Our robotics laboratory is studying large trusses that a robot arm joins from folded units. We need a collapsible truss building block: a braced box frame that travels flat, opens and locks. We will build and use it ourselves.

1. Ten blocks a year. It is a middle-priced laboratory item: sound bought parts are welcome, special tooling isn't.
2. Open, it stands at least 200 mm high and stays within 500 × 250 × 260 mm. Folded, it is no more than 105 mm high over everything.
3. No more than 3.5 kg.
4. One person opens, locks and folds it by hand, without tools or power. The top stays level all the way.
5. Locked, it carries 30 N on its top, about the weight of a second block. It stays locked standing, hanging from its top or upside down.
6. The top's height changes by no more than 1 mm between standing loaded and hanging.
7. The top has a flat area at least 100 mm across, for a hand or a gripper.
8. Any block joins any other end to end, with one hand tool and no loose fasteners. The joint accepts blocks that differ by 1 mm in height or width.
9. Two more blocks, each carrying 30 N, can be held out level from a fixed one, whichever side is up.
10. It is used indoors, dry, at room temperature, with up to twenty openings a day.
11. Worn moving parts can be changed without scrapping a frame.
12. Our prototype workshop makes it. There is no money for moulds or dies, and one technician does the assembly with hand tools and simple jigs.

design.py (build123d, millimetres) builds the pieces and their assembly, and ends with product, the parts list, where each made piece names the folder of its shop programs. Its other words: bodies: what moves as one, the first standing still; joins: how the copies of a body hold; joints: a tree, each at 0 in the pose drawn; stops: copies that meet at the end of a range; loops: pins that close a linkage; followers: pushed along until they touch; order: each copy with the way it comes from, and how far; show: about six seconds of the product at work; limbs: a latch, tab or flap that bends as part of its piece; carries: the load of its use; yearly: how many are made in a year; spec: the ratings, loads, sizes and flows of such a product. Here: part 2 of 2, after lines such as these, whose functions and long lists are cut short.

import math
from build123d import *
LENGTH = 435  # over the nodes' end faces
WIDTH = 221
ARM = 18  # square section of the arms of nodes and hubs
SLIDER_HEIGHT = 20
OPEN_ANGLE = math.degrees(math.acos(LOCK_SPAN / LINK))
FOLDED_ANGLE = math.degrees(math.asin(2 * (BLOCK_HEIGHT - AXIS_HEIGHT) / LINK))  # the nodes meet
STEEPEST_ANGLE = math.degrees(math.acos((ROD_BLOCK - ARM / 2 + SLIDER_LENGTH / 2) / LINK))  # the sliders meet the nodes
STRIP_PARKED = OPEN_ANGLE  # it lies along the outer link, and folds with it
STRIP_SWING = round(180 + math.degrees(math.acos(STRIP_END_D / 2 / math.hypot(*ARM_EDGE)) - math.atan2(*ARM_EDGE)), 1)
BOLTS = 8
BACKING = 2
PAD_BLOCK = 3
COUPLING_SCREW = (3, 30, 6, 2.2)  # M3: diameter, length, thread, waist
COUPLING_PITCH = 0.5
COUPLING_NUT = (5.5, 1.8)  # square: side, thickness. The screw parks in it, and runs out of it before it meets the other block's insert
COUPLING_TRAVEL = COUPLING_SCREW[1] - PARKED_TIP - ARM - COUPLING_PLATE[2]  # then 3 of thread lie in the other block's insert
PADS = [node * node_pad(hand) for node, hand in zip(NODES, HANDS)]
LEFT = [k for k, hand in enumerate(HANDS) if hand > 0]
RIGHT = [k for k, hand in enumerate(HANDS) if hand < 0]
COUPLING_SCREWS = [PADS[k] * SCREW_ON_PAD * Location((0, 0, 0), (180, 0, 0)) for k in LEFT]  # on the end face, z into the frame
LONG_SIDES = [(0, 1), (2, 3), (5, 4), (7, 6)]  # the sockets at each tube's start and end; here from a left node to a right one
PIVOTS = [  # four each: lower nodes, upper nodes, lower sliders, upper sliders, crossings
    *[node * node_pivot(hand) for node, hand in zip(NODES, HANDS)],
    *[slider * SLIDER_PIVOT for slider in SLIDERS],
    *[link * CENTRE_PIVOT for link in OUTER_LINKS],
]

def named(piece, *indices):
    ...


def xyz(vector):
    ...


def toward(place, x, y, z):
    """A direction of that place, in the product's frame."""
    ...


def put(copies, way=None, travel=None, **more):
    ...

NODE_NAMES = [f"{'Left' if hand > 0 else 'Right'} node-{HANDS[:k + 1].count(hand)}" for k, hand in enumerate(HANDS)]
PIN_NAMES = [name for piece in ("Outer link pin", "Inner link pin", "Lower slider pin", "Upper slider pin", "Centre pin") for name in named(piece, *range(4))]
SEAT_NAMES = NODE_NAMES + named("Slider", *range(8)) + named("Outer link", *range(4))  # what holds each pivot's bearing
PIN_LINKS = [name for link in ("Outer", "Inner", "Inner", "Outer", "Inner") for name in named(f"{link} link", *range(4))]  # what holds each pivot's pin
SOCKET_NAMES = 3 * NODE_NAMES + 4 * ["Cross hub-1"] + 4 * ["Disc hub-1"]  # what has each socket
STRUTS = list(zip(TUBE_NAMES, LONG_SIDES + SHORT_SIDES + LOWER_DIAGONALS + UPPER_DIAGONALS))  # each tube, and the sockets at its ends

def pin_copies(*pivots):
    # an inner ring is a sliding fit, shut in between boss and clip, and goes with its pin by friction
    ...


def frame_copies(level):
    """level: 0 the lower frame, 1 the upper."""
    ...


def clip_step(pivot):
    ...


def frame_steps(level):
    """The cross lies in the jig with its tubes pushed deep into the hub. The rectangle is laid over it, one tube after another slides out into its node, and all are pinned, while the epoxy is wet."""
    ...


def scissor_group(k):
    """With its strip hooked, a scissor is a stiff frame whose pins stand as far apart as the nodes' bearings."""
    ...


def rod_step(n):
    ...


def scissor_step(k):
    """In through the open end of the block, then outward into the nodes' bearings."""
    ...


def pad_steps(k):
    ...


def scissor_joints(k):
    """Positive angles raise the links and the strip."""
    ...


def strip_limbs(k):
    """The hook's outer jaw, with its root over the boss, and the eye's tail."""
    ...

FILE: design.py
def coupling_joint(n):
    """The screw runs out of its parking nut, toward the other block, until its head meets the plate."""
    return {"name": f"coupling {n + 1}", "type": "screw", "on": "upper frame" if LEFT[n] > 3 else "lower frame", "moves": f"coupling screw {n + 1}",
            "at": xyz(COUPLING_SCREWS[n].position), "axis": toward(COUPLING_SCREWS[n], 0, 0, -1), "pitch": COUPLING_PITCH, "range": [0, COUPLED]}


def scissor_loops(k):
    n = k + 1
    pins = [(f"outer link {n}", f"inner link {n}", 16 + k), (f"outer link {n}", f"upper slider {n}", 12 + k)] + [(f"inner link {n}", "upper frame", 4 + k)] * bool(k)
    return [{"between": [a, b], "at": xyz(PIVOTS[pivot].position), "axis": [0, 1, 0]} for a, b, pivot in pins]


FOLDED = round(FOLDED_ANGLE - OPEN_ANGLE, 2)
STEEPEST = round(STEEPEST_ANGLE - OPEN_ANGLE, 2)
COUPLED = 360 * COUPLING_TRAVEL / COUPLING_PITCH
UNLOCKED = {f"lock {n}": round(STRIP_PARKED, 2) for n in (1, 2, 3, 4)}
LIFT_JOINT = {"range": [FOLDED, STEEPEST], "after": UNLOCKED, "holds_by": ["Lock strip-1", "Inner link-1"]}  # all four hooks share the load
WHITE = {"material": "PETG", "finish": "#f0efe8 plastic"}
GREY = {"material": "PETG", "finish": "#8b8a93 plastic"}
TUBE = {"material": "stainless steel 304", "finish": "polished stainless steel"}
PIN = {"material": "stainless steel 303", "finish": "stainless steel"}

product = {
    "name": "Collapsible truss building block",
    "yearly": 10,  # laboratory prototypes
    "pieces": {
        "Left node": {"folder": "left_node", **WHITE},
        "Right node": {"folder": "right_node", **WHITE},
        "Cross hub": {"folder": "cross_hub", **WHITE},
        "Disc hub": {"folder": "disc_hub", **WHITE},
        "Middle disc": {"folder": "middle_disc", **GREY},
        "Top disc": {"folder": "top_disc", "material": "acrylic", "finish": "#f2f3f0 plastic"},
        "Long tube": {"folder": "long_tube", **TUBE},
        "Short tube": {"folder": "short_tube", **TUBE},
        "Hub tube": {"folder": "hub_tube", **TUBE},
        "Guide rod": {"folder": "guide_rod", "material": "hardened shaft steel", "finish": "ground steel"},
        "Slider": {"folder": "slider", **WHITE},
        "Outer link": {"folder": "outer_link", **WHITE},
        "Inner link": {"folder": "inner_link", **WHITE},
        "Lock strip": {"folder": "lock_strip", "material": "acetal (POM)", "finish": "#f0efe8 plastic"},
        "Outer link pin": {"folder": "outer_link_pin", **PIN},
        "Inner link pin": {"folder": "inner_link_pin", **PIN},
        "Lower slider pin": {"folder": "lower_slider_pin", **PIN},
        "Upper slider pin": {"folder": "upper_slider_pin", **PIN},
        "Centre pin": {"folder": "centre_pin", **PIN},
        "Pad backing": {"folder": "pad_backing", **GREY},
        "Stud plate": {"folder": "stud_plate", **WHITE},
        "Socket block": {"folder": "socket_block", **WHITE},
        "Coupling plate": {"folder": "coupling_plate", "material": "stainless steel 304", "finish": "stainless steel"},
        "Linear ball bush": {"bought": "linear ball bush 8 x 15 x 24, standard, 274 N", "material": "bearing steel", "finish": "blackened steel", "grams": 16},
        "Bearing outer ring": {"bought": "BEARING 688", "finish": "#17457f plastic"},  # steel, with blue rubber seals
        "Bearing inner ring": {"bought": "BEARING 688"},
        "Pin clip": {"bought": "DIN6799 5"},
        "Cross pin": {"bought": "ISO2338 2x16", "finish": "stainless steel"},
        "Coupling screw": {
            "bought": "captive socket cap screw M3 x 30, waisted, thread 6 long", "material": "stainless steel 304", "finish": "stainless steel",
            "threads": [{"male": True, "d": COUPLING_SCREW[0], "pitch": COUPLING_PITCH, "from": [0, 0, COUPLING_SCREW[2] - COUPLING_SCREW[1]], "to": [0, 0, -COUPLING_SCREW[1]]}]},
        "Insert screw": {"bought": "ISO4762 M3x16", "finish": "stainless steel"},
        "Coupling nut": {
            "bought": "square thin nut M3, DIN 562", "material": "steel", "finish": "zinc steel",
            "threads": [{"male": False, "d": COUPLING_SCREW[0], "pitch": COUPLING_PITCH, "from": [0, 0, 0], "to": [0, 0, -COUPLING_NUT[1]]}]},
        "Coupling insert": {"bought": "INSERT M3x10"},
        "Pad insert": {"bought": "INSERT M2x4"},
        "Pad screw": {"bought": "ISO10642 M2x6"},
        "Plate screw": {"bought": "ISO4762 M5x20", "finish": "zinc steel"},
        "Plate washer": {"bought": "ISO7089 M5", "finish": "zinc steel"},
        "Plate nut": {"bought": "ISO7040 M5", "finish": "zinc steel"},
    },
    "bodies": {
        "lower frame": frame_copies(0),
        "upper frame": frame_copies(1),
        **{f"outer link {k + 1}": named("Outer link", k) + named("Bearing outer ring", 16 + k) + pin_copies(k, 12 + k) for k in range(4)},
        **{f"inner link {k + 1}": named("Inner link", k) + pin_copies(4 + k, 8 + k, 16 + k) for k in range(4)},
        **{f"{'upper' if k > 3 else 'lower'} slider {k % 4 + 1}": named("Slider", k) + named("Linear ball bush", k) + named("Bearing outer ring", 8 + k) for k in range(8)},
        **{f"lock strip {k + 1}": named("Lock strip", k) for k in range(4)},
        **{f"coupling screw {n + 1}": named("Coupling screw", n) for n in range(4)},
    },
    "joins": [
        *[[pin, tube, "glue"] for tube, ends in STRUTS for pin in named("Cross pin", *ends)],
        *[[tube, SOCKET_NAMES[k], "glue"] for tube, ends in STRUTS for k in ends],
        *[[f"Guide rod-{n + 1}", NODE_NAMES[right], "glue"] for n, (_, right) in enumerate(LONG_SIDES)],
        *[[f"Linear ball bush-{n}", f"Slider-{n}", "glue"] for n in range(1, 9)],
        *[[f"Bearing outer ring-{k + 1}", seat, "glue"] for k, seat in enumerate(SEAT_NAMES)],
        *[[PIN_NAMES[k], link, "glue"] for k, link in enumerate(PIN_LINKS)],
        *[[f"Coupling plate-{k + 1}", node, "glue"] for k, node in enumerate(NODE_NAMES)],
        *[[f"Pin clip-{k + 1}", pin, "snap"] for k, pin in enumerate(PIN_NAMES)],
        *[[f"Pad insert-{k + 1}", NODE_NAMES[k // 2], "press"] for k in range(16)],  # melted in with a hot tip
        *[[f"Coupling insert-{n + 1}", NODE_NAMES[k], "press"] for n, k in enumerate(RIGHT)],  # likewise
    ],
    "joints": [joint for k in range(4) for joint in scissor_joints(k)] + [coupling_joint(n) for n in range(4)],
    "loops": [loop for k in range(4) for loop in scissor_loops(k)],
    "limbs": [limb for k in range(4) for limb in strip_limbs(k)],
    "followers": [
        {"joint": f"{limb} {n}", "between": [f"{limb} {n}", f"{link} link-{n}"], "toward": -1} for limb, link in (("hook jaw", "Inner"), ("eye tail", "Outer")) for n in (1, 2, 3, 4)],
    "stops": [  # all four corners meet at either end of the lift; one is named
        {"joint": "lift", "at": FOLDED, "between": [NODE_NAMES[0], NODE_NAMES[4]]},
        {"joint": "lift", "at": STEEPEST, "between": ["Slider-1", NODE_NAMES[0]]},
        *[{"joint": f"lock {n}", "at": 0, "between": [f"Lock strip-{n}", f"Inner link-{n}"]} for n in (1, 2, 3, 4)],
        *[{"joint": f"lock {n}", "at": STRIP_SWING, "between": [f"Lock strip-{n}", NODE_NAMES[n - 1]]} for n in (1, 2, 3, 4)],
        *[{"joint": f"coupling {n}", "at": COUPLED, "between": [f"Coupling screw-{n}", f"Coupling plate-{LEFT[n - 1] + 1}"]} for n in (1, 2, 3, 4)],
    ],
    "order": [  # the near scissors stand locked on their rod; then one arm holds the upper frame by its hub, and the other brings the far scissors
        *frame_steps(0),
        scissor_group(0), scissor_step(0), clip_step(0),
        scissor_group(1), scissor_step(1), clip_step(1), rod_step(0),
        {"group": "upper frame", "steps": frame_steps(1)}, put(["@upper frame"], path=[[0, -40, 0], [0, 0, 60]]), clip_step(4), clip_step(5), rod_step(2),
        scissor_group(2), scissor_step(2), clip_step(2), clip_step(6),
        scissor_group(3), scissor_step(3), clip_step(3), clip_step(7), rod_step(1), rod_step(3),
        *[step for k in range(8) for step in pad_steps(k)],
        put(["Middle disc-1"], [0, 0, 1], 20),
        put(["Top disc-1"], [0, 0, 1], 20),
        put(named("Plate screw", *range(BOLTS)), [0, 0, 1], 30),
        put(named("Plate washer", *range(BOLTS)), [0, 0, -1], 20),
        put(named("Plate nut", *range(BOLTS)), [0, 0, -1], 20),
    ],
    "show": [
        {"move": UNLOCKED, "seconds": 0.8},
        {"move": {"lift": FOLDED}, "seconds": 1.8},
        {"move": {"lift": 0}, "seconds": 1.8},
        {"move": {lock: 0 for lock in UNLOCKED}, "seconds": 0.8},
        {"move": {f"coupling {n}": COUPLED for n in (1, 2, 3, 4)}, "seconds": 0.8},
        {"move": {f"coupling {n}": 0 for n in (1, 2, 3, 4)}, "seconds": 0.5},
    ],
    "carries": [{"on": ["Top disc-1"], "newtons": 30}],
    "spec": {
        "grams": 2900, "size": [LENGTH + 2 * (BACKING + PAD_BLOCK), WIDTH + SLIDER_HEIGHT - ARM, None],
        "loads": [{"on": "Coupling insert-3", "newtons": 135, "way": toward(PADS[RIGHT[2]], 0, 0, 1)}],  # two loaded blocks held out from this one
    },
}
